**Background**

Pump, fan and compressor stations run large motors at full speed and throttle the flow, which wastes power. Our customers want a wall-mounted variable frequency drive for standard 220 kW motors. It goes into locked electrical rooms where the air carries dust. Plant electricians install and service it.

**Goals**

- Feed a motor of 427 A at 380 V, and 110% of that for 60 s.
- Run from 380 to 480 V, three-phase, 50 or 60 Hz, on earthed, IT and corner-earthed mains.
- Let the electrician change the main cooling fan with the drive on the wall and its power cables connected.
- Let the operator take off the control panel by hand while the motor runs.
- Fall below 50 V inside within 15 minutes of switching off.

**Constraints**

- Space on the wall: 500 mm wide, 420 mm deep, 1,350 mm high.
- The wall frame has four M10 bolts on 350 x 920 mm.
- The installers' hoist takes 150 kg in one lift.
- Power cables come from below: two cores of 150 mm² to each terminal, with M12 lugs. Two M12 earth connections.
- Prospective fault current 50 kA, behind the plant's semiconductor fuses.
- Ambient -10 to 40 °C, full load day and night. No protection against water is needed.
- Insulation to IEC 61800-5-1, overvoltage category III, pollution degree 2.
- 2,000 drives a year. Works cost at most 6,000 euros, with little money for tools that serve only this product.

The maker builds power electronics. It has board assembly, a winding shop, machining, sheet-metal work and painting, and buys from moulders, foundries, extruders, platers, forges, rubber converters and component distributors.

# The design

**What the motor and the mains ask**

At 380 V and 427 A the motor takes 281 kVA. With a power factor of 0.86 and 5.5 kW of losses that is 247 kW. The rectified mains give 1.35 x 380 = 513 V, so the DC link carries about 480 A. At 480 V the link rests near its crest, 679 V. The overload is 470 A.

The losses are 5,481 W. By estimate 5,030 W of them arise in the modules, capacitors and choke, and 451 W among the boards and bars. The dust makes those two groups want different air.

**A duct at the back, electronics in front**

One air stream through the whole housing would be simplest, but 860 m³/h of dusty air would then pass the boards. I put a sheet-steel deck 130 mm from the back. Behind it one strong fan blows upward. In front, two 80 mm fans move only the air that the bay needs, and a flue keeps it apart as far as the outlet grille.

Duct and bay could also lie side by side. That turns the 430 mm width of the chassis into depth, over the 420 mm allowed.

The capacitors are 143 mm long. Wholly in front of the deck they would push everything forward by 100 mm, to a depth of about 480 mm. So they reach 100 mm through it into the duct, which also cools them.

**Where the choke goes**

The choke smooths the mains current. Its core alone weighs 39 kg. Beside the chassis, even with its narrowest side of 181 mm across, it would make the drive 430 + 181 = 611 mm wide. In the bay it would add its copper loss: 22 turns of about 0.48 m in 144 mm² of copper have 1.3 mΩ, and at 480 A that is 0.3 kW on top of 451 W.

It therefore stands above the chassis, in the main air stream, under a hood. There is height for one choke room of 241 mm. A second one for a mains reactor would bring 1,195 mm to 1,436 mm, so one choke with a coil in each rail does the work.

This place also solves the lift. The complete drive, at 172 kg, is too heavy for the hoist. The chassis is hung first on two keyholes, and the choke is lowered onto it afterwards.

The core is 60 x 120 mm with four gaps of 5 mm. Without fringing, 22² x µ0 x 0.0072 / 0.020 gives 0.22 mH; with fringing I expect 0.26 mH. With 16.8 mF this resonates at 76 Hz, below the 100 Hz that unbalanced mains excite.

**Switching and storing**

One 400 A IGBT module a phase would see a crest of 427 x 1.414 = 604 A. Two in parallel see 332 A each at overload. Six modules of the common 62 mm size do this.

The rectifier is three thyristor-diode modules. A diode bridge would need a bypass contactor for 480 A after precharging; thyristors simply stay off until the link is full. That serves the cost aim. A self-limiting 20 Ω resistor charges the link, with 34 A at first and a time constant of 0.34 s.

The capacitors are rated for 450 V, so two stand in series. Six such pairs of 5,600 µF make 16.8 mF. Four resistors of 10 kΩ share the voltage and empty the link. Together they act as 10 kΩ, so from 679 V to 50 V takes 168 s x ln 13.6 = 7.3 minutes.

**Getting 4.4 kW out of the modules**

The nine modules sit on one aluminium sink, 378 x 340 mm. An ordinary extrusion, with gaps of a tenth of the fins' height, would hold about 27 fins and 1.9 m². Skived fins 1.2 mm thick at 3.5 mm pitch give 103 fins of 120 x 300 mm, or 7.4 m².

The gaps between them leave 102 x 2.3 x 120 = 28,000 mm², so the air passes at 8.5 m/s. It warms by 5,030 / (0.239 x 1.15 x 1,005) = 18 K. I estimate the hottest module seat at 63 K above the inlet air.

The base lies over a window in the deck, on a foam gasket. Steel rings 2 mm thick stop the screws from crushing the 3 mm foam.

**Copper, air gaps and short circuits**

The IGBT terminals and the capacitor posts end in one plane, so flat copper plates in two layers, 3 mm thick with polyester between them, join the capacitors to the IGBTs. Four insulators carry these plates.

Mains and motor bars are 40 x 5 mm. At 427 A they carry 2.1 A/mm², and 3.2 A/mm² across a 13.5 mm lug hole. Eight terminals at 48 mm pitch leave 8 mm of air between bars; overvoltage category III asks for 5.5 mm.

In a short circuit the mains bars push each other apart. A notched strip and two braces of glass-mat laminate tie them together. The filter board must get a link to earth that can be pulled out for IT and corner-earthed mains.

**Cables, fan and keypad**

The bay is open below the terminals, so each core rises straight to its lug. The cable plate then slides in from the front, and its comb closes between the cores.

The fan, its bracket and its air tray form one unit behind the cables. After one plug and four screws it drops out below. The fan alone weighs 3.3 kg, so a catch must hold the unit when the last screw is out, until a hand frees it.

The keypad sits in a recess on an RJ45 plug and is held by a spring latch. Only low-voltage lines run to it.

**Processes at 2,000 a year**

Press tools for the large sheets would eat the tooling money. They are laser-cut and bent: the chassis from galvanised steel of 1.5 to 3 mm, then riveted, the hood and steel covers from 1.5 mm sheet, then painted. This asks for reliefs at the bends and flanges that a press brake can reach. The copper bars go the same way and are tinned.

Stamping dies pay only where a piece repeats: the yokes' sheets, 22 bus bushes, eight brackets and eight sink rings a drive. Moulds are kept for the keypad, its surround with the light guide, and the control housing with its slot blanks. Laminate parts are sawn or routed, with rounded inside corners. The sink's module face is milled after skiving, because skiving bows the base.

**What is bought**

Modules, capacitors, resistors, current sensors, insulators, fans, the fan transformer, terminal blocks and standard fasteners are bought.

**Order of assembly**

1. Rivet the sides, deck, terminal plate and back into a duct; add the front sides.
2. Build the capacitor bank on the bench. Fit sink, bank, modules and gate board, then the bus and the bars.
3. Add the board plate with its boards, then the top plate, cable plate and fan unit.
4. Set the choke down 5 mm forward, slide it back to its risers and bolt it; add hood and grille.
5. Fit barriers, guard, covers and keypad.

**Check against the brief**

Four changes aren't in the model below yet: the filter board's earth link, the fan unit's catch, the stronger fan with its transformer, and a coating for the boards or a dust filter for the bay. All four hold up its release.

- Motor current and overload: to be tested. The crest of 332 A lies within a module's 400 A, as long as neither module of a pair takes more than 60% of the current.
- Mains from 380 to 480 V: met. The link's 679 V stays below the 900 V of two capacitors in series and the IGBTs' 1,200 V. The installer must set one fan wire to the mains voltage. IT and corner-earthed mains: to be tested, with the filter's earth link pulled out.
- Fan change on the wall: missed within the wall space. The fan unit needs 300 mm free below the drive, with the power cables kept forward of it there, and 1,350 - 1,195 leaves 155 mm, which the hot air needs above the grille. The cables bar the way forward, so the unit, 419 mm wide, must leave to one side. Question to the buyer: can a strip 300 mm high be kept free below the wall space, and on to 420 mm past one side of it?
- Keypad off while running: taking it off by hand is met, with one latch and no tool. That the motor runs on without it depends on the control software, which isn't shown here and must be written for it and tested before release.
- Under 50 V in 15 minutes: met, 7.3 minutes.
- Size: met, 444 x 380 x 1,195 mm over the screw heads.
- Wall bolts and cable connections: met, with 11.5 mm holes on 350 x 920 mm, two M12 bolts at each terminal and two for earth.
- Lift of 150 kg: met by estimate. Without about 52 kg of core and coils, the chassis stays under 130 kg, even if the drive comes out at 180 kg.
- Fault current of 50 kA: to be tested.
- Full load at 40 °C and a start at -10 °C: to be tested. The heat is the weakest point. I estimate 480 Pa in the duct, and the fan gives 490 Pa at that flow. Clogged fins will make the drive trip. In this dusty air it therefore needs a fan with more pressure in reserve; a test with dusted fins must set how much, and how often the fins are to be cleaned. The fan transformer gives 345 / 250 = 1.38 A and the present fan takes 1.3 A, so it must grow too; whether the inlet box has room for that must be checked.
- Insulation: the air between the bars is met; the complete drive is to be tested. The bay's inlet has no filter, so a coating for the boards or a dust filter must be settled first.
- Works cost and tools: not costed; the parts, labour and tools must be priced against the 6,000 euros before release. The thyristor bridge, common modules and bent sheet serve it.

One more trade-off: I estimate that the choke's core reaches 1.5 T at about 900 A. The overload's crest of 620 A stays below that, but the choke limits larger surges less well.

design.py (build123d, millimetres) builds the pieces and their assembly, and ends with product, the parts list, where each made piece names the folder of its shop programs. Its other words: bodies: what moves as one, the first standing still; joins: how the copies of a body hold; joints: a tree, each at 0 in the pose drawn; after: joints that move first; holds_by: the pair that keeps a setting, or hand, or load; stops: copies that meet at the end of a range; order: each copy with the way it comes from, and how far; show: about six seconds of the product at work; stands: false if it is held, hung or bolted down; mounted: what a wall, door or bench holds; comes_out: pulls right out; limbs: a latch, tab or flap that bends as part of its piece; yearly: how many are made in a year; spec: the ratings, loads, sizes and flows of such a product; drives: what moves each axis; tools: tool points with their payload; harnesses: wires and cables with their ends, holds and runs, cut to length. Part 1 of 6:

FILE: design.py
"""Wall-mounted variable frequency drive, 220 kW, 380 to 480 V, with its DC choke in the hood."""

import math

from build123d import *

# The chassis' back is y = 0 and its feet stand on z = 0. Sheets and bars that occur once are drawn from this datum.


def both(*points):
    """Each point and its mirror image in the first coordinate."""
    return [(side * u, v) for u, v in points for side in (-1, 1)]


def grid(us, vs):
    return [(u, v) for v in vs for u in us]


def row(count, pitch, middle=0):
    return [middle + (k - (count - 1) / 2) * pitch for k in range(count)]


def square(circle, u=0, v=0):
    """Four places on the diagonals of a pitch circle."""
    pitch = circle * math.cos(math.radians(45))
    return grid(row(2, pitch, u), row(2, pitch, v))


# ---- Stock and fasteners
THIN, SHEET, THICK = 1.5, 2, 3  # steel; the inner bend radius is one thickness
BAR_W, BAR_T = 40, 5  # copper bars
CLEAR = {3: 3.4, 4: 4.5, 5: 5.5, 6: 6.6, 8: 9, 10: 11, 12: 13.5}
PITCH = {3: 0.5, 4: 0.7, 5: 0.8, 6: 1, 8: 1.25, 10: 1.5, 12: 1.75}
RIVET_D, RIVET_HOLE = 4.8, 4.9
CLINCH = {3: (4.2, 0.9, 6.3, 1.5), 4: (5.4, 0.9, 7.9, 2), 5: (6.4, 0.9, 8.7, 2), 6: (8.7, 0.9, 11, 4), 8: (10.5, 1.4, 12.7, 5.5), 10: (14, 2.2, 17.5, 7), 12: (17, 3.05, 20.5, 8.5)}  # shank and its length, body and its height
CLINCH_HOLE = {d: sizes[0] for d, sizes in CLINCH.items()}
CLINCH_KNURL = 0.15  # from M8 the knurled shank is so much over its reamed hole
PAN_HEAD = {2.2: (4.2, 1.8), 2.9: (5.5, 2.4), 3: (5.6, 2.4), 4: (8, 3.1), 5: (9.5, 3.7), 6: (12, 4.6)}
BUTTON_HEAD = {4: (7.6, 2.2, 2.5), 5: (9.5, 2.75, 3)}  # across, high, key
CAP_HEAD = {4: (7, 4, 3), 5: (8.5, 5, 4), 6: (10, 6, 5), 8: (13, 8, 6)}
HEXAGON = {8: (13, 5.3), 10: (16, 6.4), 12: (18, 7.5)}  # across flats, head
FLANGE_NUT = {4: (7, 4.6, 10, 0.8), 6: (10, 6, 14.2, 1.1), 8: (13, 8, 17.9, 1.2)}  # across flats, high, the flange and its edge
WASHER = {4: (9, 1), 5: (10, 1.2), 6: (12, 1.5), 8: (18, 2), 10: (23, 2.5), 12: (29, 3)}  # conical, drawn pressed flat
STANDOFF_AF = {3: 5.5, 4: 7, 5: 8}
STANDOFF_STUD = {3: 6, 4: 8, 5: 8}
GROMMET_HOLE, WIDE_GROMMET_HOLE = 20, 30
ROUTED_R = 1.5  # inside corners of routed laminate
TIE_SLOT, TIE_SLOT_PITCH, MOUNT_H = (3, 6), 7, 4.5  # a cable tie goes round the bridge between two slots, or through a mount

# ---- Chassis
HALF, BOTTOM, TOP, FRONT = 215, 23, 950, -372
INSIDE = HALF - SHEET
WEB_TOP = TOP - 5
BACK_FLANGE_X, DUCT_REAR = 155, -2 * SHEET
GROOVE_REAR, GROOVE_FRONT, GROOVE_X, GROOVE_TOP = -232, -262, 199, 902
GROOVE_Y = (GROOVE_REAR + GROOVE_FRONT) / 2
BAY_HALF = GROOVE_X - SHEET
BAY_REAR = GROOVE_REAR + SHEET
FRAME_Y, FRAME_X, FRAME_TOP = FRONT + THIN, 191, 922  # the flanges that the covers lie on
FOOT_TOE, FOOT_ROOT = -135, -158
LIFT_D, LIFT_LOW, LIFT_HIGH = 22, (-116, 22), (-116, 925)
WALL_D, WALL_X, WALL_Z, RAIL_H = 11.5, 175, 15, 80  # M10 on 350 x 920
KEYHOLE_D, KEYHOLE_DROP = 24, 23  # the drive is hung on the upper two bolts, and the lower two lock it
STUD_X, STUD_Z, STUD_D = 197, (30, 66), 6
STUDS = both(*grid([STUD_X], [*STUD_Z, *(TOP - z for z in STUD_Z)]))
SIDE_TAB_W, SIDE_TAB_X = 40, 189  # the choke stands on these tabs
HANGER_Y = -140
BACK_RIVETS = grid((-185, 185), row(5, 170, 470))
HANGER_RIVETS = [(-20, 899), (-50, 899), (-90, 909)]
BAFFLE_RIVETS = [(-84, 488), (-108, 488)]
DECK_RIVETS = [(-166, 488), (-168, 910)]
DECK_STUDS = grid([-141], (291, 374, 609, 788))  # their heads lie flush in the sides
BOX_RIVETS = [(-142, 244), (-206, 244)]
BOND_STUDS = grid([-212], row(3, 60, 162))  # flush too; they bond the terminal plate and its earth bar to the sides with 120 mm2 of steel
GROOVE_RIVETS = grid([GROOVE_Y], (620, 790, 891))
WIRE_DUCT_RIVETS = grid([GROOVE_Y], (*row(3, 75, 125), 340, 470))
WIRE_DUCT_TOP, WIRE_DUCT_LEDGE, WIRE_DUCT_LEDGE_Y = 300, 172, (-312, -358)
WIRE_DUCT_REAR_TOP, WIRE_DUCT_LIP_X = 570, 190  # behind the board plate the wall goes on up past the lower cover's edge
EDGE_GUARD_L, EDGE_GUARD_Y = 70, -330
TOP_SIDE_SCREWS = [(-305, 888)]
DECK_Y, DECK_BOTTOM, ROOF_Z = -130, 260, 926  # the wall between duct and electronics
DECK_FLANGE_Y, ROOF_TAB_Y, ROOF_TAB_Z = -180, (-146, -210), 896
SEAL_W, SEAL_L = 18, ROOF_Z - SHEET - GROOVE_TOP
BOX_TOP = 264  # the fan's inlet box, whose front carries the terminals
BOX_GROMMET = [(190, -205)]
TOP_PLATE_Z, TOP_FLANGE_Z = 924, 876
TOP_REAR_SCREWS = grid(row(3, 114), [939])
TOP_GROMMET = [(-50, -300)]
HOOK_X, HOOK_W, HOOK_L = 200, 7, 6  # the middle cover hangs on these tabs
CABLE_PLATE_Z, CABLE_PLATE_LIP, CABLE_PLATE_HALF, CABLE_PLATE_REAR = 25, 13, FRAME_X - 2, -310
BAY_SLOT, BAY_SLOTS = (6, 28), grid(row(33, 10), [-344])  # the electronics' air comes in here
CABLE_PLATE_SCREWS = both((181, -338))
COMB_T, COMB_Y, COMB_RIVETS = 3, (-242, -328), grid(row(4, 96), [-319])
CORE_SLOT, CORE_SLOT_END, EARTH_SLOT_END = 26, -306, -262  # two cores of 150 mm2 rise straight to each terminal

# ---- Covers and hood
SEAM_Z, SEAM_GAP, COVER_TOP, COVER_LIP = 551, 1, 926, 12
COVER_SCREW_X = 203
MIDDLE_SCREWS = both((COVER_SCREW_X, 593), (COVER_SCREW_X, 845))
LOWER_SCREWS = both((COVER_SCREW_X, 105), (COVER_SCREW_X, 509))
LAMP, LAMP_D, LAMP_WINDOW, LAMP_WINDOW_T = (30, 472), 7, (-19, 9.5, -9.5, 9.5), 0.5
LENS_D, LENS_L, LENS_GAP = 5, 14, 2  # the lamp is at the link's potential, and stays behind a solid light pipe
HOOD_HALF, HOOD_TOP, HOOD_REAR_BOTTOM, HOOD_FRONT_BOTTOM = 220, 1191, 928, 918
HOOD_SLIT, HOOD_LIP, HOOD_FLANGE, HOOD_FLANGE_BOTTOM = (-242, -237), 11, 26, 940
PANE_T, PANE_Z = 3, (928.5, 1183.5)
PANE_Y = FRONT + PANE_T
PANE_BUSH_D, PANE_BUSH_BORE = 8.5, 7  # the screws clamp on these, not on the plastic
PANE_SCREWS = both((207.5, 954), (207.5, 1162))
HOOD_SCREWS = [(-48, 980), (-108, 980)]
HOOD_NOTCH, HOOD_NOTCH_TOP, HOOD_HOLE, HOOD_HOLE_D = (-144, -104), 936, (-107, 942), 6
HOOD_OUTLET = ((330, 220), (370, 180))  # a cross, which leaves seats for the grille's screws
ROOM_TAB = 28
GRILLE_HALF, GRILLE_Y, GRILLE_T = 190, (-234, -4), THIN
GRILLE_SCREWS = both((178, -17), (178, -221))
VENT, VENT_PITCH, GRILLE_VENTS = 8, 10, (37, 22)

# ---- Fans
FAN_Z, FAN_FOOT_Y, FAN_D, FAN_L, FAN_BLADES = 162, -12, 250, 99, 7
FAN_WALL_Y, FAN_FLOOR_Z, FAN_HALF, FAN_OPENING = DECK_Y + 2.5, 45, 209.5, 178
FAN_MOTOR_D, FAN_MOTOR_L, FAN_MOTOR_CIRCLE = 84, 62, 58
RING_THROAT, RING_FLARE, RING_CIRCLE, RING_D, RING_T = 156, 10, 198, 212, 1
FAN_BRACKET_T, FAN_BRACKET_W, FAN_BRACKET_X, FAN_BRACKET_FOOT = 4, 90, 152, 32
FAN_BRACKET_REAR, FOOT_RIVET, FOOT_RIVET_PITCH = FAN_FOOT_Y + FAN_BRACKET_T, 22, 56
FAN_BRACKET_RIVETS = both(*grid([FAN_BRACKET_X + FOOT_RIVET], row(2, FOOT_RIVET_PITCH, FAN_Z)))
FAN_STAY_RIVETS = grid(row(2, FOOT_RIVET_PITCH), [FAN_BRACKET_REAR - FOOT_RIVET])
FAN_PLATE_TOP, FAN_GUIDES = DECK_BOTTOM + 20, both((180, DECK_BOTTOM + 15))
FAN_GUIDE_NECK, FAN_GUIDE_HEAD = (10, 2.7), (22, 5.5)  # across, and how far from the deck each ends
FAN_GUIDE_LEAD = (3, 1.8)
WING_X, WING_REAR = 132, -7.5  # the fan plate's two wings carry the tray, and lie under the feet's ledges
TRAY_Z, TRAY_FLOOR_X, TRAY_RIM_X, TRAY_HALF = 10, 70, 124, BACK_FLANGE_X - 1
TRAY_RIVETS = both((143, -35), (143, -95))
LEDGE_X, LEDGE_Y = 185, (-15, -95)
WING_NOTCH_X, WING_NOTCH_Y, WING_LAP = WALL_X - 13, -18.5, 4  # the wings pass the wall bolts' heads on their way down
FAN_UNIT_SCREWS = both((197, -30), (197, -80))
INLET_TOP, INLET_RIVETS = 70, grid(row(4, 112), [60])
INLET_SLOT, INLET_WEB, INLET_SLOTS = (10, 38), 2, (34, 2)
BOX_LIP_X = 199  # the inlet box's lips lie before the fan plate, so that no air turns back
FAN_GROMMET, INLET_GROMMET = [(132, 88)], [(186, -152)]
FEED_X, FEED_NOTCH = 84, (24, 12)  # the fan's feed passes the inlet grille here
FAN_PLUG_TIE = (162, -210)  # the plug is held by the fan's own lead, which leaves with the unit
FAN_EARTH = [(62, 110)]
TRANSFORMER, TRANSFORMER_HOLES = (148, FAN_Z), grid(row(2, 80), row(2, 64))
LIMB, TRANSFORMER_STACK, TRANSFORMER_FOOT = 36, 56, 3  # core EI 108, by its middle limb
TAP_VOLTS = (400, 440, 480)  # the primary's taps: for mains of 380 or 400, of 415 or 440, and of 460 or 480 V
TRANSFORMER_POLES, POLE_PITCH = 7, 10  # the secondary's two, a blank one, the primary's start and its taps
TRANSFORMER_H = TRANSFORMER_FOOT + TRANSFORMER_STACK + LIMB - 2
TRANSFORMER_SCREWS = [(TRANSFORMER[0] + u, TRANSFORMER[1] + v) for u, v in TRANSFORMER_HOLES]
BAY_FANS = both((110, -318))
BAY_FAN_S, BAY_FAN_T, BAY_FAN_BORE, BAY_FAN_HUB = 80, 32, 76.4, 35
BAY_FAN_HOLES = grid(*[row(2, 71.5)] * 2)
BAY_FAN_SCREWS = [(x + u, y + v) for x, y in BAY_FANS for u, v in BAY_FAN_HOLES]

# ---- Heat sink and semiconductors
GASKET_T, SINK_STOP_D, SINK_STOP_T = 3, 12, 2  # the screws clamp the sink on steel rings, which leave the foam two thirds of its thickness
SINK_W, SINK_L, SINK_T, SINK_Z = 378, 340, 20, 748
SINK_Y = DECK_Y - SINK_STOP_T - SINK_T
FINS, FIN_T, FIN_PITCH, FIN_H, FIN_L = 103, 1.2, 3.5, 120, 300  # 7.4 m2: the hottest module's seat is 63 K over the inlet air
SINK_WINDOW = (360, FIN_L + 4)
FIN_SEAL_W, FIN_SEAL_T, FIN_SEAL_L = 20, 12, SINK_WINDOW[0] - 2
SINK_SCREWS = grid(row(4, 110), row(2, 322, SINK_Z))
PHASE_X = row(3, 126)
IGBT_L, IGBT_W, IGBT_H, IGBT_PLATE, IGBT_STEP = 106.4, 61.4, 30.5, 3, 28  # module 62
IGBT_HOLES = grid(row(2, 93), row(2, 48))
IGBT_PITCH, IGBT_Z = 63, 665
IGBT_X = row(6, IGBT_PITCH)
IGBT_OUT, IGBT_MINUS, IGBT_PLUS = (grid(IGBT_X, [z]) for z in row(3, IGBT_STEP, IGBT_Z))
IGBT_SCREWS = [(x + v, IGBT_Z + u) for x in IGBT_X for u, v in IGBT_HOLES]
GATE_PINS, GATE_PIN_HOLE = grid([49.5], (-13.5, -8.5, 8.5, 13.5)), 3.6
GATE_SIDES = "LH"  # module 62, tabs up, from the left: 6 and 7 (gate and emitter of the low switch), 5 and 4 (emitter and gate of the high one)
GATE_TAB, GATE_TABS = (0.5, 2.8), [(x + v, IGBT_Z + u) for x in IGBT_X for u, v in GATE_PINS]
RECTIFIER_L, RECTIFIER_W, RECTIFIER_H, RECTIFIER_PLATE, RECTIFIER_STEP = 115, 50, 52, 8, 42  # module 50
RECTIFIER_HOLES = grid(row(2, 80), row(2, 38))
RECTIFIER_IN_Z, RECTIFIER_Z, RECTIFIER_MINUS_Z = row(3, RECTIFIER_STEP, 832)
RECTIFIER_SCREWS = [(x + v, RECTIFIER_Z + u) for x in PHASE_X for u, v in RECTIFIER_HOLES]
RECTIFIER_Y = SINK_Y - RECTIFIER_H
RECTIFIER_TABS, RECTIFIER_TAB_H, RECTIFIER_TAB_END = row(2, 8), 24, 64  # gate and cathode
THERMISTOR, THERMISTOR_T, THERMISTOR_L = [(IGBT_X[-1], 606)], 0.8, 16  # at the edge of the hottest module
BLEEDERS, BLEEDER_L, BLEEDER_LEAD_H = grid(row(4, 82), [-149]), 70, 9  # on the inlet box, whose air cools them
BLEEDER_HOLES, RESISTOR_FOOT = [(-19.8, 10.7), (19.8, -10.7)], 2
BLEEDER_SCREWS = [(x + u, y + v) for x, y in BLEEDERS for u, v in BLEEDER_HOLES]

# ---- Capacitor bank and laminated bus
BUS_T, FILM_T, BUSH_D = 3, 1, 14
CREEPAGE, FILM_RIM = 11, 6  # along the film from pole to pole, and the film's overhang
BUS_HOLE, CAN_WINDOW = BUSH_D + 2 * CREEPAGE, WASHER[6][0] + 2 * CREEPAGE
PLUS_Y = SINK_Y - IGBT_H  # the rear faces of the plates
MINUS_Y = PLUS_Y - BUS_T - FILM_T
BUS_HALF, BUS_TOP, BUS_WAIST, BUS_BOTTOM, BUS_TAB = 183, 704, 548, 297, 284
MINUS_TOP, FILM_TOP = IGBT_Z + 10, BUS_TOP + 3
PLUS_TAB, MINUS_TAB, PLUS_KNEE, MINUS_KNEE = (-44, 4), (8, 56), 309, 320  # the DC bars' tabs, and the ways to them, have 140 mm2 at least
PLUS_TONGUES, MIDPOINT_HALF, MIDPOINT_L = ((-40, 7), (124, 154)), 33, 192  # the plus plate's tongues and the midpoint plates lie side by side
CAN_D, CAN_STEP, CAN_PLAY = 76.9, 31.7, 1  # capacitor can 76.9, over its sleeve
CAN_H, CAN_POST = 143, 10  # high posts keep the bus's nuts and screws off the cans' sleeves
CAN_POSTS = ((-CAN_STEP / 2, 13), (CAN_STEP / 2, 16))  # place and diameter: with the vent up, minus is on the left, the thicker plus on the right
CAN_LID_D, CAN_LID_T, CAN_NUT_HOLE = 68, 5, 25
CAN_SEAT_T, CAN_AIR = 4, 6  # the air between a can and earthed steel
BANK_Z, BANK_W, BANK_L, BANK_T, CAN_SEAL, CAN_SEAL_T = 431, 378, 290, 5, (336, 256), 2
CAN_X, CAN_Z = row(4, 82), row(3, 84, BANK_Z)
CANS = grid(CAN_X, CAN_Z)
CAN_Y = PLUS_Y + CAN_POST + CAN_H
CRADLE_Y = CAN_Y + CAN_SEAT_T
MIDPOINT_X = (CAN_X[2] + CAN_X[3]) / 2
MIDPOINT_HOLES = grid(row(2, CAN_X[3] - CAN_X[2] - CAN_STEP), [z - BANK_Z for z in CAN_Z])
CAN_PLUS = grid([x + CAN_STEP / 2 for x in CAN_X[1::2]], CAN_Z)
CAN_MIDDLE = both(*[(MIDPOINT_X + u, BANK_Z + v) for u, v in MIDPOINT_HOLES])
CAN_MINUS = grid([x - CAN_STEP / 2 for x in CAN_X[::2]], CAN_Z)
EAR_W, EAR_Z, MIDPOINT_EAR_Z = 16, 312, 281  # ears for the bleed resistors' wires
PLUS_EAR, MIDPOINT_EARS, MINUS_EARS = [(-57, EAR_Z)], both((MIDPOINT_X, MIDPOINT_EAR_Z)), both((144, EAR_Z))
CRADLE_W, CRADLE_L, CRADLE_INSIDE = 370, 248, 2 * (CAN_X[-1] + CAN_AIR) + CAN_D
CRADLE_FLANGES = (-178, 178)
CRADLE_RIVETS = grid(CRADLE_FLANGES, CAN_Z)
BUS_SUPPORTS, SUPPORT_D, SUPPORT_H, SUPPORT_THREAD = grid(CRADLE_FLANGES, row(2, 124, BANK_Z)), 18, 45, 12  # they carry the bus, so that no terminal does
BUS_FLANK, KEY_PLATE_L, KEY_PLATE_T, KEY_PLATE_PLAY = 187, 200, 2.5, 0.5
BANK_SCREWS = grid(row(3, 165), row(2, 270, BANK_Z))

# ---- Bars and terminals
TERMINAL_PITCH = 48
TERMINAL_X = row(8, TERMINAL_PITCH)  # L1, L2, L3, plus, minus, U, V, W
BAR_END = 130
LUG_Z = (BAR_END + 20, BAR_END + 60)  # bar end 40
NUT_BAR, NUT_BAR_Z = (25, 66, 12), sum(LUG_Z) / 2
INSULATOR_Z, INSULATOR_H = 232, 40
INSULATORS = grid(TERMINAL_X, [INSULATOR_Z])
MAINS_Y = BAY_REAR - INSULATOR_H  # the rear faces of the bars
POST_H = 40
MOTOR_Y = PLUS_Y - POST_H - BAR_T
RISER_Y, RISER_TOP, RISER_BOLT_Z = -254, 1000, 985
LINK_X, COLLECTOR_X, COLLECTOR_W = 63, 165, 34
RISER_X = (-COLLECTOR_X, -LINK_X, LINK_X, COLLECTOR_X)
MAINS_JOG_Z, MOTOR_JOG_Z = (335, 315, 295), (322, 372, 402)
MAINS_STEP_Z, MOTOR_STEP_Z, DC_STEP_Z, LINK_STEP_Z, COLLECTOR_STEP_Z = 758, 276, 272, 596, 908
DC_BOLT_Z, LINK_BOLT_Z, PHASE_BOLT_Z = 301, 565, 602
PLUS_BOLTS = [(-LINK_X, LINK_BOLT_Z), (TERMINAL_X[3], DC_BOLT_Z)]
MINUS_BOLTS = [(LINK_X, LINK_BOLT_Z), (TERMINAL_X[4], DC_BOLT_Z)]
LAP, PHASE_LAP = 15, 17  # a bar ends so far past its bolt
RISER_PLATE, RISER_PLATE_T, RISER_AIR = (390, 38), 3, 8
RISER_PLATE_SCREWS = grid(row(3, 114), [RISER_Y - BAR_T / 2])
BEAM_W, BEAM_Z, SENSOR_Z = 50, 525, 512
STRIP, STRIP_T, STRIP_Z, STRIP_NOTCH = (340, 18), 12, 540, BAR_W + 1
STRIP_SCREWS = both((63, STRIP_Z), (162, STRIP_Z))
BRACE, BRACE_T = (120, 20), 8
BRACES = [(TERMINAL_X[1], 272, 0), (TERMINAL_X[1] + 20, MAINS_JOG_Z[1] + 20, -45)]  # on the middle mains bar, square to its run
SENSOR_HOLES, SENSOR_SOCKET = (-38, 38), 12
SENSOR_SCREWS = [(x + u, SENSOR_Z) for x in PHASE_X for u in SENSOR_HOLES]
MAINS_TAPS, LINK_TAPS, DESAT_TAP, PRECHARGE_TAP = grid(PHASE_X, [720]), both((LINK_X, 640)), (-LINK_X, 739), (26, RECTIFIER_Z)  # M4 for ring lugs
EARTH_BAR, EARTH_Z = (370, 30), 78
EARTH_BOLTS, EARTH_SCREWS = both((3 * TERMINAL_PITCH, EARTH_Z)), both((TERMINAL_PITCH, EARTH_Z), (174, EARTH_Z))
BARRIER_X, BARRIER_Z, BARRIER_L, BARRIER_T = row(7, TERMINAL_PITCH), 187, 136, 2
BARRIER_TABS, BARRIER_TAB, BARRIER_HOOK, BARRIER_PLAY = (-45, 45), 20, 5, 0.5

# ---- Boards and their plate
PLATE_HALF, PLATE_Z = 188, (262, 880)  # it reaches 60 down behind the terminal guard
BRACKET_X, BRACKET_PITCH, BRACKET_W, BRACKET_SEAT, BRACKET_LEG = 178, 22, 40, 27, 25
BRACKET_SHIFT = 5  # a bracket is put in from the middle so far forward, past the current sensor
PLATE_STANDOFF_Z, STANDOFF_H = (405, 725, 860), 30
BRACKET_Z = (*PLATE_STANDOFF_Z, BEAM_Z)
BRACKET_SCREWS = [(GROOVE_Y, z + v) for z in BRACKET_Z for v in row(2, BRACKET_PITCH)]
PLATE_SCREWS = grid((-BRACKET_X, BRACKET_X), PLATE_STANDOFF_Z)
PLATE_Y = GROOVE_FRONT - STANDOFF_H - THIN  # its front face
PLATE_GROMMETS = SENSOR_WAY, LINK_WAY, MAINS_WAY, GATE_WAY, PRECHARGE_WAY = (-75, 439), (-50, 570), (-63, 720), (-166, 764), (28, 790)
BOARD_T, BOARD_POST_D, BOARD_POST_H = 1.6, 7.1, 10
BOARD_Y = PLATE_Y + THIN - BOARD_POST_H
BOARDS = {  # middle, size, screws across and up
    "Power board": ((-51, 376), (180, 100), (3, 2)),
    "Supply board": ((-51, 504), (180, 104), (3, 2)),
    "Control board": ((106, 525), (116, 360), (2, 4)),
    "Filter board": ((-66, 644), (150, 120), (2, 2)),
    "Precharge board": ((-66, 803), (150, 134), (3, 2)),
}
BOARD_HOLES = {name: [(u, v) for u, v in grid(row(nu, (w - 16) / (nu - 1)), row(nv, (h - 16) / (nv - 1))) if u or v] for name, (_, (w, h), (nu, nv)) in BOARDS.items()}
BOARD_HOLES["Control board"] += [(12, -150)]  # between the terminal rows
BOARD_SCREWS = [(BOARDS[name][0][0] + u, BOARDS[name][0][1] + v) for name in BOARDS for u, v in BOARD_HOLES[name]]
GATE_BOARD_Z, GATE_BOARD_SIZE, GATE_NOTCH, GATE_POST_H = 739, (378, 62), (22, 14), 25
GATE_SCREWS = grid(row(4, 96), [765])
SINK_THREADS = ((6, 13.5, IGBT_SCREWS + RECTIFIER_SCREWS), (3, 8, THERMISTOR + GATE_SCREWS))  # size, depth, places; sink 62, sink 50
SOCKETS = {  # about each board's middle, and how they are turned
    "Power board": {"J1": (-62, 40, 0), "J2": (-78, -20, 90), "J3": (-24, 28, 0), "J4": (-78, 22, 90), "J5": (72, 0, 0), "J6": (68, 29, 0)},
    "Supply board": {"J1": (60, 40, 0), "J2": (-62, -40, 0)},
    "Control board": {"J1": (-38, -149, 0), "J2": (4, 31, 0), "J3": (-38, -120, 0)},
    "Filter board": {"J1": (36, 48, 0), "J2": (-42, 48, 180)},
    "Precharge board": {"J1": (-42, -55, 180), "J2": (62, -44, 90), "J3": (60, 36, 90), "J4": (24, 55, 0), "J5": (-62, 36, 90), "J6": (-52, 59, 0), "J7": (-39, 59, 0), "J8": (-56, 49.5, 0)},
    "Gate board": {"J1": (GATE_WAY[0], GATE_WAY[1] - GATE_BOARD_Z, 0), "J2": (170, 26, 0), "J3": (-LINK_X, -17, 0)},
}
JACKS = {"Ethernet": (46, -12, 3.25), "Modbus": (50, 12, 3.2)}  # the control board's RJ45: between its two pegs, and their holes
JACK_PEG_PITCH = 11.43
PULSES = [phase + switch for phase in "UVW" for switch in "HL"]
PINS = {  # the nets of each plug, from pin 1 on
    "Supply": ["+24V", "LINK_P", "GND", "LINK_N"],
    "Gates": ["+24V_SAFE", "GND", *PULSES[::2], "FAULT", "+5V_SAFE", "GND", *PULSES[1::2], "NTC"],
    "Sensors": ["+15V", "HALL_U", "HALL_V", "HALL_W", "-15V", "GND", "GND", "GND"],
    "Relays": ["+24V", "FIRE", "FAN", "GND", "CHOKE", "BAY"],
    "Control": ["+24V", "GND"],
    "Ribbon": ["SCL", "CHOKE", "SDA", "GND", *(f"PWM_{pulse}" for pulse in PULSES), "GND", "FAULT", "FIRE", "FAN", "BAY", "GND", "STO_A", "STO_B", "GND", "I_U", "I_V", "I_W", "GND", "LINK", "TEMP", "GND"],
    "Keypad": ["+5V", "KEY_A", "KEY_B", "GND"],
    "Choke": ["LOOP_OUT", "LOOP_LINK", "LOOP_LINK", "LOOP_BACK"],
}
PRECHARGE_RESISTOR, PRECHARGE_L, PRECHARGE_HOLES = (108, 733), 92, both((54, 0))
PRECHARGE_TABS, PRECHARGE_TAB_H = row(2, 20), 14
FUSE_HOLDER, FUSE_HOLDER_L, FUSE_PITCH, FUSE_HOLES = (105, 839), 70, 30, both((18, 0))
TAP_BLOCK, TAP_BLOCK_W, TAP_BLOCK_H, TAP_BLOCK_HOLES = (140, 786), 22, 20, grid([0], row(2, 42))
WIRE_ENTRY_H = 10  # of the fuse holder and the tap block
PLATE_UNIT_SCREWS = [(x + u, z + v) for (x, z), holes in ((PRECHARGE_RESISTOR, PRECHARGE_HOLES), (FUSE_HOLDER, FUSE_HOLES), (TAP_BLOCK, TAP_BLOCK_HOLES)) for u, v in holes]
BRIDGE_X, BRIDGE_Z, BRIDGE_W, BRIDGE_L, BRIDGE_FOOT = BOARDS["Control board"][0][0], 630, 125, 140, 17.5  # the control bracket bridges its board
CONTROL_SCREWS = grid(row(2, 146, BRIDGE_X), row(2, 110, BRIDGE_Z))
GUARD_Y, GUARD_Z, GUARD_T = PLATE_Y - STANDOFF_H, (95, 322), 2
GUARD_HIGH, GUARD_LOW = both((144, 311)), both((144, 106))
PILLAR_D, PILLAR_THREAD, PILLAR_DRILL = 12, 10, 13

# ---- Control block: about its board's middle, y up, z out of the board's face
HOUSING, HOUSING_R, HOUSING_RIM, HOUSING_DECK = (-58, 58, -180, 24), 4, 3.5, 9
TOWER, TOWER_H = (-43, 33, -110, 18), 40  # over the relays and round the option slots
TOWER_VENT, TOWER_VENTS = (22, 2.5), grid([13], row(14, 8, sum(TOWER[2:]) / 2))
HOUSING_SCREWS = BOARD_HOLES["Control board"][:4]
OPTION_SLOTS, OPTION_W, OPTION_L, OPTION_GUIDES = grid([-18], row(2, 56, -47)), 21.5, 45.5, 41.4  # for cassettes 20 x 41
OPTION_RIB = (1.6, 2.6)
OPTION_RIBS = [(x + u, y + v) for x, y in OPTION_SLOTS for u, v in grid(row(2, 12), row(2, OPTION_GUIDES + OPTION_RIB[1]))]
OPTION_CATCH, OPTION_HOOK_W = 10, 8  # a cassette or a blank catches so far under the mouth
OPTION_BARB_Z = -OPTION_CATCH - 0.1
TERMINAL_SIZES = {3.81: (5.2, 7.25, 9.2, 10.4, 12.5), 5.08: (7, 8.6, 12, 12.6, 17.7)}  # by pitch: the header's length beyond its pins, width, height; the plug's width, height
USER_TERMINALS = {  # poles, pitch, turn, places
    "Safety": (3, 3.81, 0, [(-21, -168)]),
    "Logic": (13, 3.81, 0, [(17, -168)]),
    "Analogue": (9, 3.81, 0, [(14, -132)]),
    "Relay": (3, 5.08, 90, grid([47], (-98, -76, -38))),
}

# ---- Where the harnesses are tied
GATE_TIES = grid([GATE_WAY[0] + 3], row(3, 135, 565))
RELAY_TIES = grid([-148], (470, 635, 800))
CONTROL_CABLE_TIES = grid(row(3, 24, 96), [333])  # for the user's screened cables
RELAY_CABLE_TIES = grid(row(3, 70, -30), [312])  # for the user's relay circuits, which come up the left duct
SENSOR_TIES = both((LINK_X - 15, 470))
BAY_FAN_TIES = both((35, -352))
SWITCH_TIES = [(-20, TOP_GROMMET[0][1])]
MOTOR_LEAD_TIES = [(116, FAN_Z), (FAN_GROMMET[0][0] + 2, FAN_Z - 34)]
FRONT_MOUNTS, REAR_MOUNTS = grid([-285], (665, 730)), grid([BOX_GROMMET[0][1]], row(3, 100, 420))
ROOF_MOUNTS = both((LINK_X, -198))
BOX_MOUNTS = grid([FEED_X], (185, 112, 70))  # all above the inlet grille: unplugged, the feed's tail hangs through its notch
SINK_MOUNTS = grid([-196], (655, 735))

# ---- Keypad and surround: about the keypad's middle, y up, z out of the covers' face
KEYPAD_X, KEYPAD_Z = 110, 630.5
WALL, DRAFT, RIB_DRAFT, INNER_R, ROOT_R = 2, 1, 0.6, 0.5, 0.6
SURROUND, SURROUND_R, SKIRT = (-68, 65, -79, 71), 8, 14
SCOOP = [(0, 56.5, -64, 67.5), (-12, 50.5, -63.6, 67.1), (-24, 41, -63.2, 66.7)]  # z, half width, bottom, top
SEAT_Z, SURROUND_FOOT_Z = -24, -34
SURROUND_SCREWS = grid((-30, 30), (-48, 48))
STATUS, STATUS_X, STATUS_LIGHTS = (-60, -47, -2.5, 43.5), -55, [(35, 6), (19.5, 17), (4, 7)]  # each light's middle and height
STATUS_T, GUIDE_T, GUIDE_TIP_Z = 0.5, 4, -66  # the light guide reaches down to the control board's lamps
KEYPAD_W, KEYPAD_H, KEYPAD_R, KEYPAD_FACE = 79, 125, 6, 1
FACE_INSET, FACE_SKIRT = WALL + 0.25, 1.5  # the front lies within the back's rim
KEYPAD_BOARD_Z = -7  # its front face
KEYPAD_SCREWS = both((30, 55), (12, -55))
SCREEN_W, SCREEN_H, SCREEN_Y, SCREEN_T = 60, 41, 27, 0.75
KEY, KEY_PITCH, KEY_TOP, KEY_PLAY = 9, 16.5, 2.2, 0.6
WHEEL, WHEEL_D, WHEEL_T, WHEEL_SEAT, OK_D, CAP_D = (0, -33.5), 32, 1.5, 0.3, 11, 12
SOFT_KEYS = grid(row(4, KEY_PITCH), [-5.5])
ROUND_KEYS = both((1.5 * KEY_PITCH, -19.5), (1.5 * KEY_PITCH, WHEEL[1]))
STOP_KEY, RUN_KEY = both((1.5 * KEY_PITCH, -48))
MAT, MAT_T, MAT_RING = (-35, 35, -56, 2.5), 1.1, (29.4, 31.6)  # the ring that holds the mat down lies behind the wheel
KEY_WEB, CONTACT_GAP, KEY_TRAVEL = 1.8, 0.5, 1.2  # each key floats on a thin web over its contact; the two caps go on to a stop
DOME_D = 8  # under the caps
TOUCH_RING = (15, 28)  # fills the gap between the wheel and its electrodes
PLUG, PLUG_SIZE, PLUG_COLLAR, PLUG_NECK = (0, -20), (11.7, 8), (16, 12), (8, 5)  # RJ45
PLUG_LEAD_HOLE = 15  # the lead's housing, JST XH 4, is 13.6 across its corners
LATCH_W, LATCH_Y, LATCH_ROOT_Z, LATCH_CATCH_Z, LATCH_BARB, LATCH_SWING = 14, (64.6, 66), -21.5, -6, 2.2, 5
LATCH_ROOM = (-10, 10, 61.6, 72, 1)  # behind the arm the wall is drafted the other way

# ---- Choke: 2 x 11 turns of 90 x 1.6 foil on a gapped core, 0.26 mH to 900 A; with the bank it rings at 76 Hz, well under twice the mains' frequency
CHOKE_Y, CHOKE_Z = -119, TOP + THICK
ROOM_Y = 2 * CHOKE_Y  # the front of the choke's room
YOKE_L, CORE_W, STACK, LEG_H, GAP, LEG_X = 270, 60, 120, 96, 5, 105
WINDOW_Z, WINDOW_H = CHOKE_Z + CORE_W, LEG_H + 2 * GAP
FORMER_W, FORMER_D, FORMER_R = 72, 132, 6
COIL_H, COIL_BUILD = 90, 22
BLOCK_W, BLOCK_T, BLOCK_X = COIL_BUILD - 2, (WINDOW_H - COIL_H) / 2, row(2, FORMER_W + COIL_BUILD, LEG_X)  # blocks clamp each coil between the yokes
COIL_Z = WINDOW_Z + BLOCK_T
TURNS, FOIL_T, LINK_AMPS = 11, 1.6, 480
SLEEVE_D, SLEEVE_L = 16, CORE_W + WINDOW_H - THICK
START_LEAD_Y = CHOKE_Y - FORMER_D / 2
END_LEAD_Y = START_LEAD_Y - BAR_T - COIL_BUILD
LEAD_BOTTOM, LEAD_STEP_Z, LEAD_ARM_Z, LEAD_TOP = 967, 1009, 1051, COIL_Z + COIL_H - 3
LEAD_HOLE, BASE_SLOT, CHOKE_SHIFT = 14, (7, 12), 5  # the choke is set down so far forward, and slid back until its leads meet the risers
COIL_SWITCH, COIL_SWITCHES = (18, 11, 7), both((88, END_LEAD_Y + COIL_BUILD / 2))
YOKE_BOLT_X, SLING_X, TIE_X, TIE_Y = 70, 149, 178, 79
CLAMP_H, CLAMP_FOOT, CLAMP_EAR, SLING_D = 47, 28, 18, 14
TIE_BOLTS = both((TIE_X, CHOKE_Y + TIE_Y), (TIE_X, CHOKE_Y - TIE_Y))
BASE_SCREWS = both((201, CHOKE_Y + TIE_Y), (201, CHOKE_Y - TIE_Y))
BASE_RIM_Z, BASE_SIDE_Z, ROOM_SCREW_Z = TOP + 24, TOP + 42, 966
AIR_WINDOW, SIDE_WINDOW, SIDE_WINDOW_X = (YOKE_L - 20, 202), (58, 114), 174
ROOM_SCREWS = grid(row(3, 204), [ROOM_SCREW_Z])
PANEL_X, PANEL_Z, PANEL_W, PANEL_H, PANEL_T = 111, 1071, 210, 113, 2
PANEL_HOLES = grid(row(2, 190), row(2, 80))
PANEL_RIVETS = both(*[(PANEL_X + u, PANEL_Z + v) for u, v in PANEL_HOLES])
FRAME_WINDOW, FRAME_WINDOW_H, FRAME_GROMMET, FRAME_TIES = 170, 167, [(0, 998)], [(0, 1060)]
APRON_SCREWS = both(*grid(row(2, 150, PANEL_X), [ROOM_SCREW_Z]))
FLUE_HALF, FLUE_Y, FLUE_Z, FLUE_FLANGE = 156, -198, 1147, 19  # the grille's three front rows let the electronics' air out
FLUE_VENT, FLUE_VENTS, FLUE_RIVETS = (126, 26), both((89, FLUE_Z + 16)), grid(row(3, 130), [FLUE_Z - 12])


# ---- Sketches and features
def plane(axis, at):
    """The plane square to an axis. Sketches on it read (y, z), (x, z) or (x, y)."""
    return {"X": Plane.YZ.offset(at), "Y": Plane.XZ.offset(-at), "Z": Plane.XY.offset(at)}[axis]


def pad(axis, start, end, sketch, mode=Mode.ADD, taper=0):
    """Extrudes a sketch from one coordinate to another."""
    way = Vector(*(axis == name for name in "XYZ")) * math.copysign(1, end - start)
    extrude(plane(axis, start) * sketch, amount=abs(end - start), dir=way, taper=taper, mode=mode)


def cut(axis, start, end, sketch, taper=0):
    pad(axis, start, end, sketch, Mode.SUBTRACT, taper)


def drill(axis, start, end, d, points):
    cut(axis, start, end, discs(d, points))


def discs(d, points=((0, 0),)):
    with BuildSketch() as sketch:
        with Locations(*points):
            Circle(d / 2)
    return sketch.sketch


def rects(w, h, points=((0, 0),), r=0):
    with BuildSketch() as sketch:
        with Locations(*points):
            RectangleRounded(w, h, r) if r else Rectangle(w, h)
    return sketch.sketch


def rect(u0, u1, v0, v1, r=0, grow=0):
    return rects(abs(u1 - u0) + 2 * grow, abs(v1 - v0) + 2 * grow, [((u0 + u1) / 2, (v0 + v1) / 2)], r + grow)


def tie_slots(points, upright=True):
    """Two slots at each place, for a bundle that runs along the second coordinate, or else the first."""
    way = 1 if upright else -1
    return rects(*TIE_SLOT[::way], [(u + du, v + dv) for u, v in points for du, dv in grid(*(row(2, TIE_SLOT_PITCH), [0])[::way])])


def hexagon(across, turn=0):
    with BuildSketch() as sketch:
        RegularPolygon(across / 2, 6, major_radius=False, rotation=turn)
    return sketch.sketch


def outline(*points, r=0):
    turning = sum(a[0] * b[1] - a[1] * b[0] for a, b in zip(points, points[1:] + points[:1]))
    with BuildSketch() as sketch:
        Polygon(*(points if turning > 0 else points[::-1]), align=None)
        if r:
            fillet(sketch.vertices(), r)
    return sketch.sketch


def band(points, left, right, radius):
    """A band of even width beside a path, bent at each corner with that inner radius."""
    path = [Vector(*point) for point in points]
    ways = [(b - a).normalized() for a, b in zip(path, path[1:])]
    across = [Vector(-way.Y, way.X) for way in ways]
    with BuildSketch() as sketch:
        with BuildLine():
            for side in (left, -right):
                last = path[0] + across[0] * side
                for k, corner in enumerate(path[1:-1]):
                    angle = math.atan2(ways[k].cross(ways[k + 1]).Z, ways[k].dot(ways[k + 1]))
                    setback = (radius + (left if angle > 0 else right)) * math.tan(abs(angle) / 2)
                    start = corner - ways[k] * setback + across[k] * side
                    Line(last, start)
                    last = corner + ways[k + 1] * setback + across[k + 1] * side
                    TangentArc(start, last, tangent=ways[k])
                Line(last, path[-1] + across[-1] * side)
            for end in (0, -1):
                Line(path[end] + across[end] * left, path[end] - across[end] * right)
        make_face()
    return sketch.sketch


def fold(t, *points):
    """The section of a bent sheet, which lies to the left of the path."""
    return band(points, t, 0, t)


def strip(*points):
    """A flat bar's outline about its middle line."""
    return band(points, BAR_W / 2, BAR_W / 2, BAR_T)


def turned(*points, mode=Mode.ADD):
    """Revolves an outline of (radius, z) about z."""
    revolve(Plane.XZ * outline(*points), Axis.Z, mode=mode)


def edges_at(part, z, which=Select.ALL):
    return part.edges(which).filter_by_position(Axis.Z, z - 0.01, z + 0.01)


def right(points):
    return [point for point in points if point[0] > 0]


def mirrored(piece):
    with BuildPart() as part:
        add(piece)
        mirror(about=Plane.YZ, mode=Mode.REPLACE)
    return part.part


# ---- Chassis
def make_right_side():
    with BuildPart() as part:
        pad("Z", 0, WEB_TOP, fold(SHEET, (GROOVE_X, GROOVE_FRONT + 4), (GROOVE_X, GROOVE_REAR), (HALF, GROOVE_REAR), (HALF, 0), (BACK_FLANGE_X, 0)))
        cut("X", BAY_HALF, HALF, outline((FOOT_TOE, 0), (FOOT_ROOT, BOTTOM), (GROOVE_FRONT, BOTTOM), (GROOVE_FRONT, 0)))
        cut("X", BAY_HALF, HALF, rect(GROOVE_FRONT, GROOVE_REAR + 5, GROOVE_TOP, TOP))
        for _, y in right(BASE_SCREWS):
            pad("Y", *row(2, SIDE_TAB_W, y), fold(SHEET, (HALF, WEB_TOP - 5), (HALF, TOP), (SIDE_TAB_X, TOP)))
        drill("Z", TOP - SHEET, TOP, CLINCH_HOLE[6], right(BASE_SCREWS))
        drill("X", INSIDE, HALF, LIFT_D, [LIFT_LOW, LIFT_HIGH])
        drill("X", INSIDE, HALF, RIVET_HOLE, HANGER_RIVETS + BAFFLE_RIVETS + DECK_RIVETS + BOX_RIVETS)
        drill("X", INSIDE, HALF, STUD_D, DECK_STUDS + BOND_STUDS)
        drill("X", BAY_HALF, GROOVE_X, RIVET_HOLE, GROOVE_RIVETS + WIRE_DUCT_RIVETS)
        drill("X", BAY_HALF, GROOVE_X, CLEAR[5], BRACKET_SCREWS)
        drill("Y", 0, -SHEET, RIVET_HOLE, right(BACK_RIVETS))
        wall_holes(0, -SHEET)
    return part.part


def make_left_side():
    return mirrored(make_right_side())


def keyholes(start, end, z, way):
    """From each wall bolt's hole, a slot down (way -1) or up to an eye that passes its head."""
    cut("Y", start, end, rects(WALL_D, KEYHOLE_DROP, both((WALL_X, z + way * KEYHOLE_DROP / 2))))
    drill("Y", start, end, KEYHOLE_D, both((WALL_X, z + way * KEYHOLE_DROP)))


def wall_holes(start, end):
    """The holes for the wall bolts and for the rails' studs."""
    drill("Y", start, end, WALL_D, both((WALL_X, WALL_Z), (WALL_X, TOP - WALL_Z)))
    drill("Y", start, end, CLEAR[STUD_D], STUDS)
    keyholes(start, end, TOP - WALL_Z, -1)


def make_back_plate():
    with BuildPart() as part:
        pad("Y", -SHEET, DUCT_REAR, rect(THICK - INSIDE, INSIDE - THICK, 0, TOP - 1, 2))
        drill("Y", -SHEET, DUCT_REAR, RIVET_HOLE, BACK_RIVETS)
        wall_holes(-SHEET, DUCT_REAR)
    return part.part


def make_wall_rail():
    with BuildPart() as part:
        pad("Y", 0, THICK, rect(THICK - INSIDE, INSIDE - THICK, 0, RAIL_H, 4))
        drill("Y", 0, THICK, WALL_D, both((WALL_X, WALL_Z)))
        keyholes(0, THICK, WALL_Z, 1)
        drill("Y", 0, THICK, STUD_D, both(*grid([STUD_X], STUD_Z)))
    return part.part


def corner_angle(reach):
    """The section of the angles that line the duct's rear corners."""
    return fold(THICK, (INSIDE, reach), (INSIDE, DUCT_REAR), (BACK_FLANGE_X, DUCT_REAR))


def make_right_hanger():  # doubles the side at the lifting eye and the wall bolt
    with BuildPart() as part:
        pad("Z", TOP - RAIL_H, WEB_TOP, corner_angle(HANGER_Y))
        drill("X", INSIDE - THICK, INSIDE, LIFT_D, [LIFT_HIGH])
        drill("X", INSIDE - THICK, INSIDE, RIVET_HOLE, HANGER_RIVETS)
        wall_holes(DUCT_REAR, DUCT_REAR - THICK)
    return part.part


def make_left_hanger():
    return mirrored(make_right_hanger())


def make_right_foot():
    ledge = FAN_FLOOR_Z + SHEET + THICK
    with BuildPart() as part:
        pad("Z", 0, ledge - 8, corner_angle(FOOT_TOE))
        pad("Y", DUCT_REAR, DUCT_REAR - THICK, rect(BACK_FLANGE_X, INSIDE - 7, 0, RAIL_H))
        pad("Y", *LEDGE_Y, fold(THICK, (INSIDE, 0), (INSIDE, ledge), (LEDGE_X, ledge)))  # ledge for the fan unit
        pad("Z", ledge - THICK, ledge, rect(WING_NOTCH_X - WING_LAP, INSIDE - 7, WING_REAR, WING_NOTCH_Y - WING_LAP))  # shuts the wing's notch
        drill("Z", ledge - THICK, ledge, CLINCH_HOLE[5], right(FAN_UNIT_SCREWS))
        drill("X", INSIDE - THICK, INSIDE, LIFT_D, [LIFT_LOW])
        wall_holes(DUCT_REAR, DUCT_REAR - THICK)
    return part.part


def make_left_foot():
    return mirrored(make_right_foot())


def make_right_baffle():  # shuts the duct beside the fins
    top = SINK_Z - FIN_L / 2 + 4
    with BuildPart() as part:
        pad("Y", -6, DECK_Y + 4, fold(SHEET, (INSIDE, BAFFLE_RIVETS[0][1] - 12), (INSIDE, top), (SINK_WINDOW[0] / 2, top)))
        drill("X", INSIDE - SHEET, INSIDE, RIVET_HOLE, BAFFLE_RIVETS)
    return part.part


def make_left_baffle():
    return mirrored(make_right_baffle())


def make_deck():
    rear, web = DECK_Y + SHEET, INSIDE - 2 * SHEET - 0.5
    with BuildPart() as part:
        pad("X", -web, web, fold(SHEET, (rear, DECK_BOTTOM), (rear, ROOF_Z), (BAY_REAR + SHEET, ROOF_Z), (BAY_REAR + SHEET, TOP - 0.5)))
        pad("Z", BOX_TOP + 2, TOP - RAIL_H - 2, fold(SHEET, (INSIDE, DECK_FLANGE_Y), (INSIDE, rear), (-INSIDE, rear), (-INSIDE, DECK_FLANGE_Y)))
        pad("Y", *ROOF_TAB_Y, fold(SHEET, (INSIDE, ROOF_TAB_Z), (INSIDE, ROOF_Z), (-INSIDE, ROOF_Z), (-INSIDE, ROOF_TAB_Z)))
        cut("Y", rear, DECK_Y, rects(*SINK_WINDOW, [(0, SINK_Z)]))
        cut("Y", rear, DECK_Y, rects(CRADLE_W + 2, CRADLE_L + 4, [(0, BANK_Z)]))
        drill("Y", rear, DECK_Y, CAN_D + 2 * CAN_AIR, CANS)
        drill("Y", rear, DECK_Y, CLINCH_HOLE[6], SINK_SCREWS + BANK_SCREWS)
        drill("Y", rear, DECK_Y, RIVET_HOLE, FAN_GUIDES)
        drill("X", -INSIDE, INSIDE, RIVET_HOLE, DECK_RIVETS)
        drill("X", -INSIDE, INSIDE, CLEAR[6], DECK_STUDS)
        drill("Y", BAY_REAR, BAY_REAR + SHEET, CLINCH_HOLE[4], TOP_REAR_SCREWS)
    return part.part


def barrier_slots(lift=0):
    return rects(BARRIER_T + BARRIER_PLAY, BARRIER_TAB + BARRIER_PLAY + lift, grid(BARRIER_X, [BARRIER_Z + v + lift / 2 for v in BARRIER_TABS]))

def make_terminal_plate():
    rear, web = BAY_REAR + SHEET, INSIDE - 2 * SHEET - 0.5
    flank = [(INSIDE, BAY_REAR), (INSIDE, DECK_Y + SHEET), (BOX_LIP_X, DECK_Y + SHEET)]
    with BuildPart() as part:
        pad("X", -web, web, fold(SHEET, (DECK_Y - 0.5, BOX_TOP), (BAY_REAR, BOX_TOP), (BAY_REAR, CABLE_PLATE_Z)))
        pad("Z", INLET_TOP + 1, BOX_TOP - 6, fold(SHEET, *[(-x, y) for x, y in flank[::-1]], *flank))
        drill("X", -INSIDE, INSIDE, RIVET_HOLE, BOX_RIVETS)
        drill("X", -INSIDE, INSIDE, CLEAR[STUD_D], BOND_STUDS)
        drill("Z", BOX_TOP - SHEET, BOX_TOP, GROMMET_HOLE, BOX_GROMMET)
        drill("Z", BOX_TOP - SHEET, BOX_TOP, CLINCH_HOLE[3], BLEEDER_SCREWS)
        drill("Y", rear, BAY_REAR, 4, FAN_EARTH)
        drill("Y", rear, BAY_REAR, CLEAR[8], INSULATORS)
        drill("Y", rear, BAY_REAR, CLEAR[5], TRANSFORMER_SCREWS)
        drill("Y", rear, BAY_REAR, CLEAR[4], GUARD_LOW)
        drill("Y", rear, BAY_REAR, CLINCH_HOLE[6], EARTH_SCREWS)
        drill("Y", rear, BAY_REAR, CLINCH[12][2] + 1.5, EARTH_BOLTS)  # the earth bar's nuts pass through
        cut("Y", rear, BAY_REAR, barrier_slots(lift=BARRIER_HOOK))
    return part.part


def make_right_front_side():
    lip = GROOVE_X + THIN
    with BuildPart() as part:
        pad("Z", BOTTOM, FRAME_TOP, fold(THIN, (FRAME_X, FRAME_Y), (HALF, FRAME_Y), (HALF, GROOVE_FRONT), (lip, GROOVE_FRONT), (lip, GROOVE_REAR - 4)))
        pad("X", GROOVE_X, lip, rect(GROOVE_Y, GROOVE_REAR + 28, GROOVE_TOP + 0.5, FRAME_TOP, 2))  # keeps fingers in the notch off the collectors
        drill("X", GROOVE_X, lip, RIVET_HOLE, GROOVE_RIVETS + WIRE_DUCT_RIVETS)
        drill("X", GROOVE_X, lip, CLEAR[5], BRACKET_SCREWS)
        drill("X", HALF - THIN, HALF, CLEAR[4], TOP_SIDE_SCREWS)
        drill("Y", FRAME_Y, FRAME_Y + THIN, CLINCH_HOLE[6], right(MIDDLE_SCREWS + LOWER_SCREWS))
    return part.part


def make_left_front_side():
    return mirrored(make_right_front_side())


def make_right_wire_duct():  # walls the front side's hollow off from the power terminals and the bars, for control cables; its ledge bears the cable plate
    under, inner, rear = CABLE_PLATE_Z - THIN, BAY_HALF - THIN, GROOVE_REAR - 4
    with BuildPart() as part:
        pad("Z", WIRE_DUCT_TOP - 4, WIRE_DUCT_REAR_TOP, fold(THIN, (WIRE_DUCT_LIP_X, PLATE_Y), (BAY_HALF, PLATE_Y), (BAY_HALF, rear)))  # its lip meets the board plate's edge
        cut("X", WIRE_DUCT_LIP_X, BAY_HALF, rects(8, 8, [(PLATE_Y, WIRE_DUCT_TOP)]))  # relief under the lip
        pad("X", inner, BAY_HALF, rect(rear, FRAME_Y + 2 * THIN, under + 4, WIRE_DUCT_TOP, 2))
        pad("Y", *WIRE_DUCT_LEDGE_Y, fold(THIN, (WIRE_DUCT_LEDGE, under), (BAY_HALF, under), (BAY_HALF, under + 10)))
        cut("X", inner, BAY_HALF, rects(2 * (rear - GROOVE_FRONT + BRACKET_SHIFT + 1), BRACKET_W + 2, grid([rear], BRACKET_Z), 1))  # the plate brackets lie on the side
        drill("X", inner, BAY_HALF, RIVET_HOLE, WIRE_DUCT_RIVETS)
        drill("Z", under, CABLE_PLATE_Z, CLEAR[5], right(CABLE_PLATE_SCREWS))
    return part.part


def make_left_wire_duct():
    return mirrored(make_right_wire_duct())


def make_edge_guard():  # about the sheet's edge
    with BuildPart() as part:
        pad("Y", *row(2, EDGE_GUARD_L), rect(-2.5, 2.5, -6, 2, 1))
        cut("Y", *row(2, EDGE_GUARD_L), rect(*row(2, THIN), -6, 0))
    return part.part


def make_corner_seal():  # fills the notch at the groove's upper end; the front side's tab squeezes it by a third
    with BuildPart() as part:
        pad("Z", 0, SEAL_L, rects(SEAL_W, SEAL_W))
    return part.part
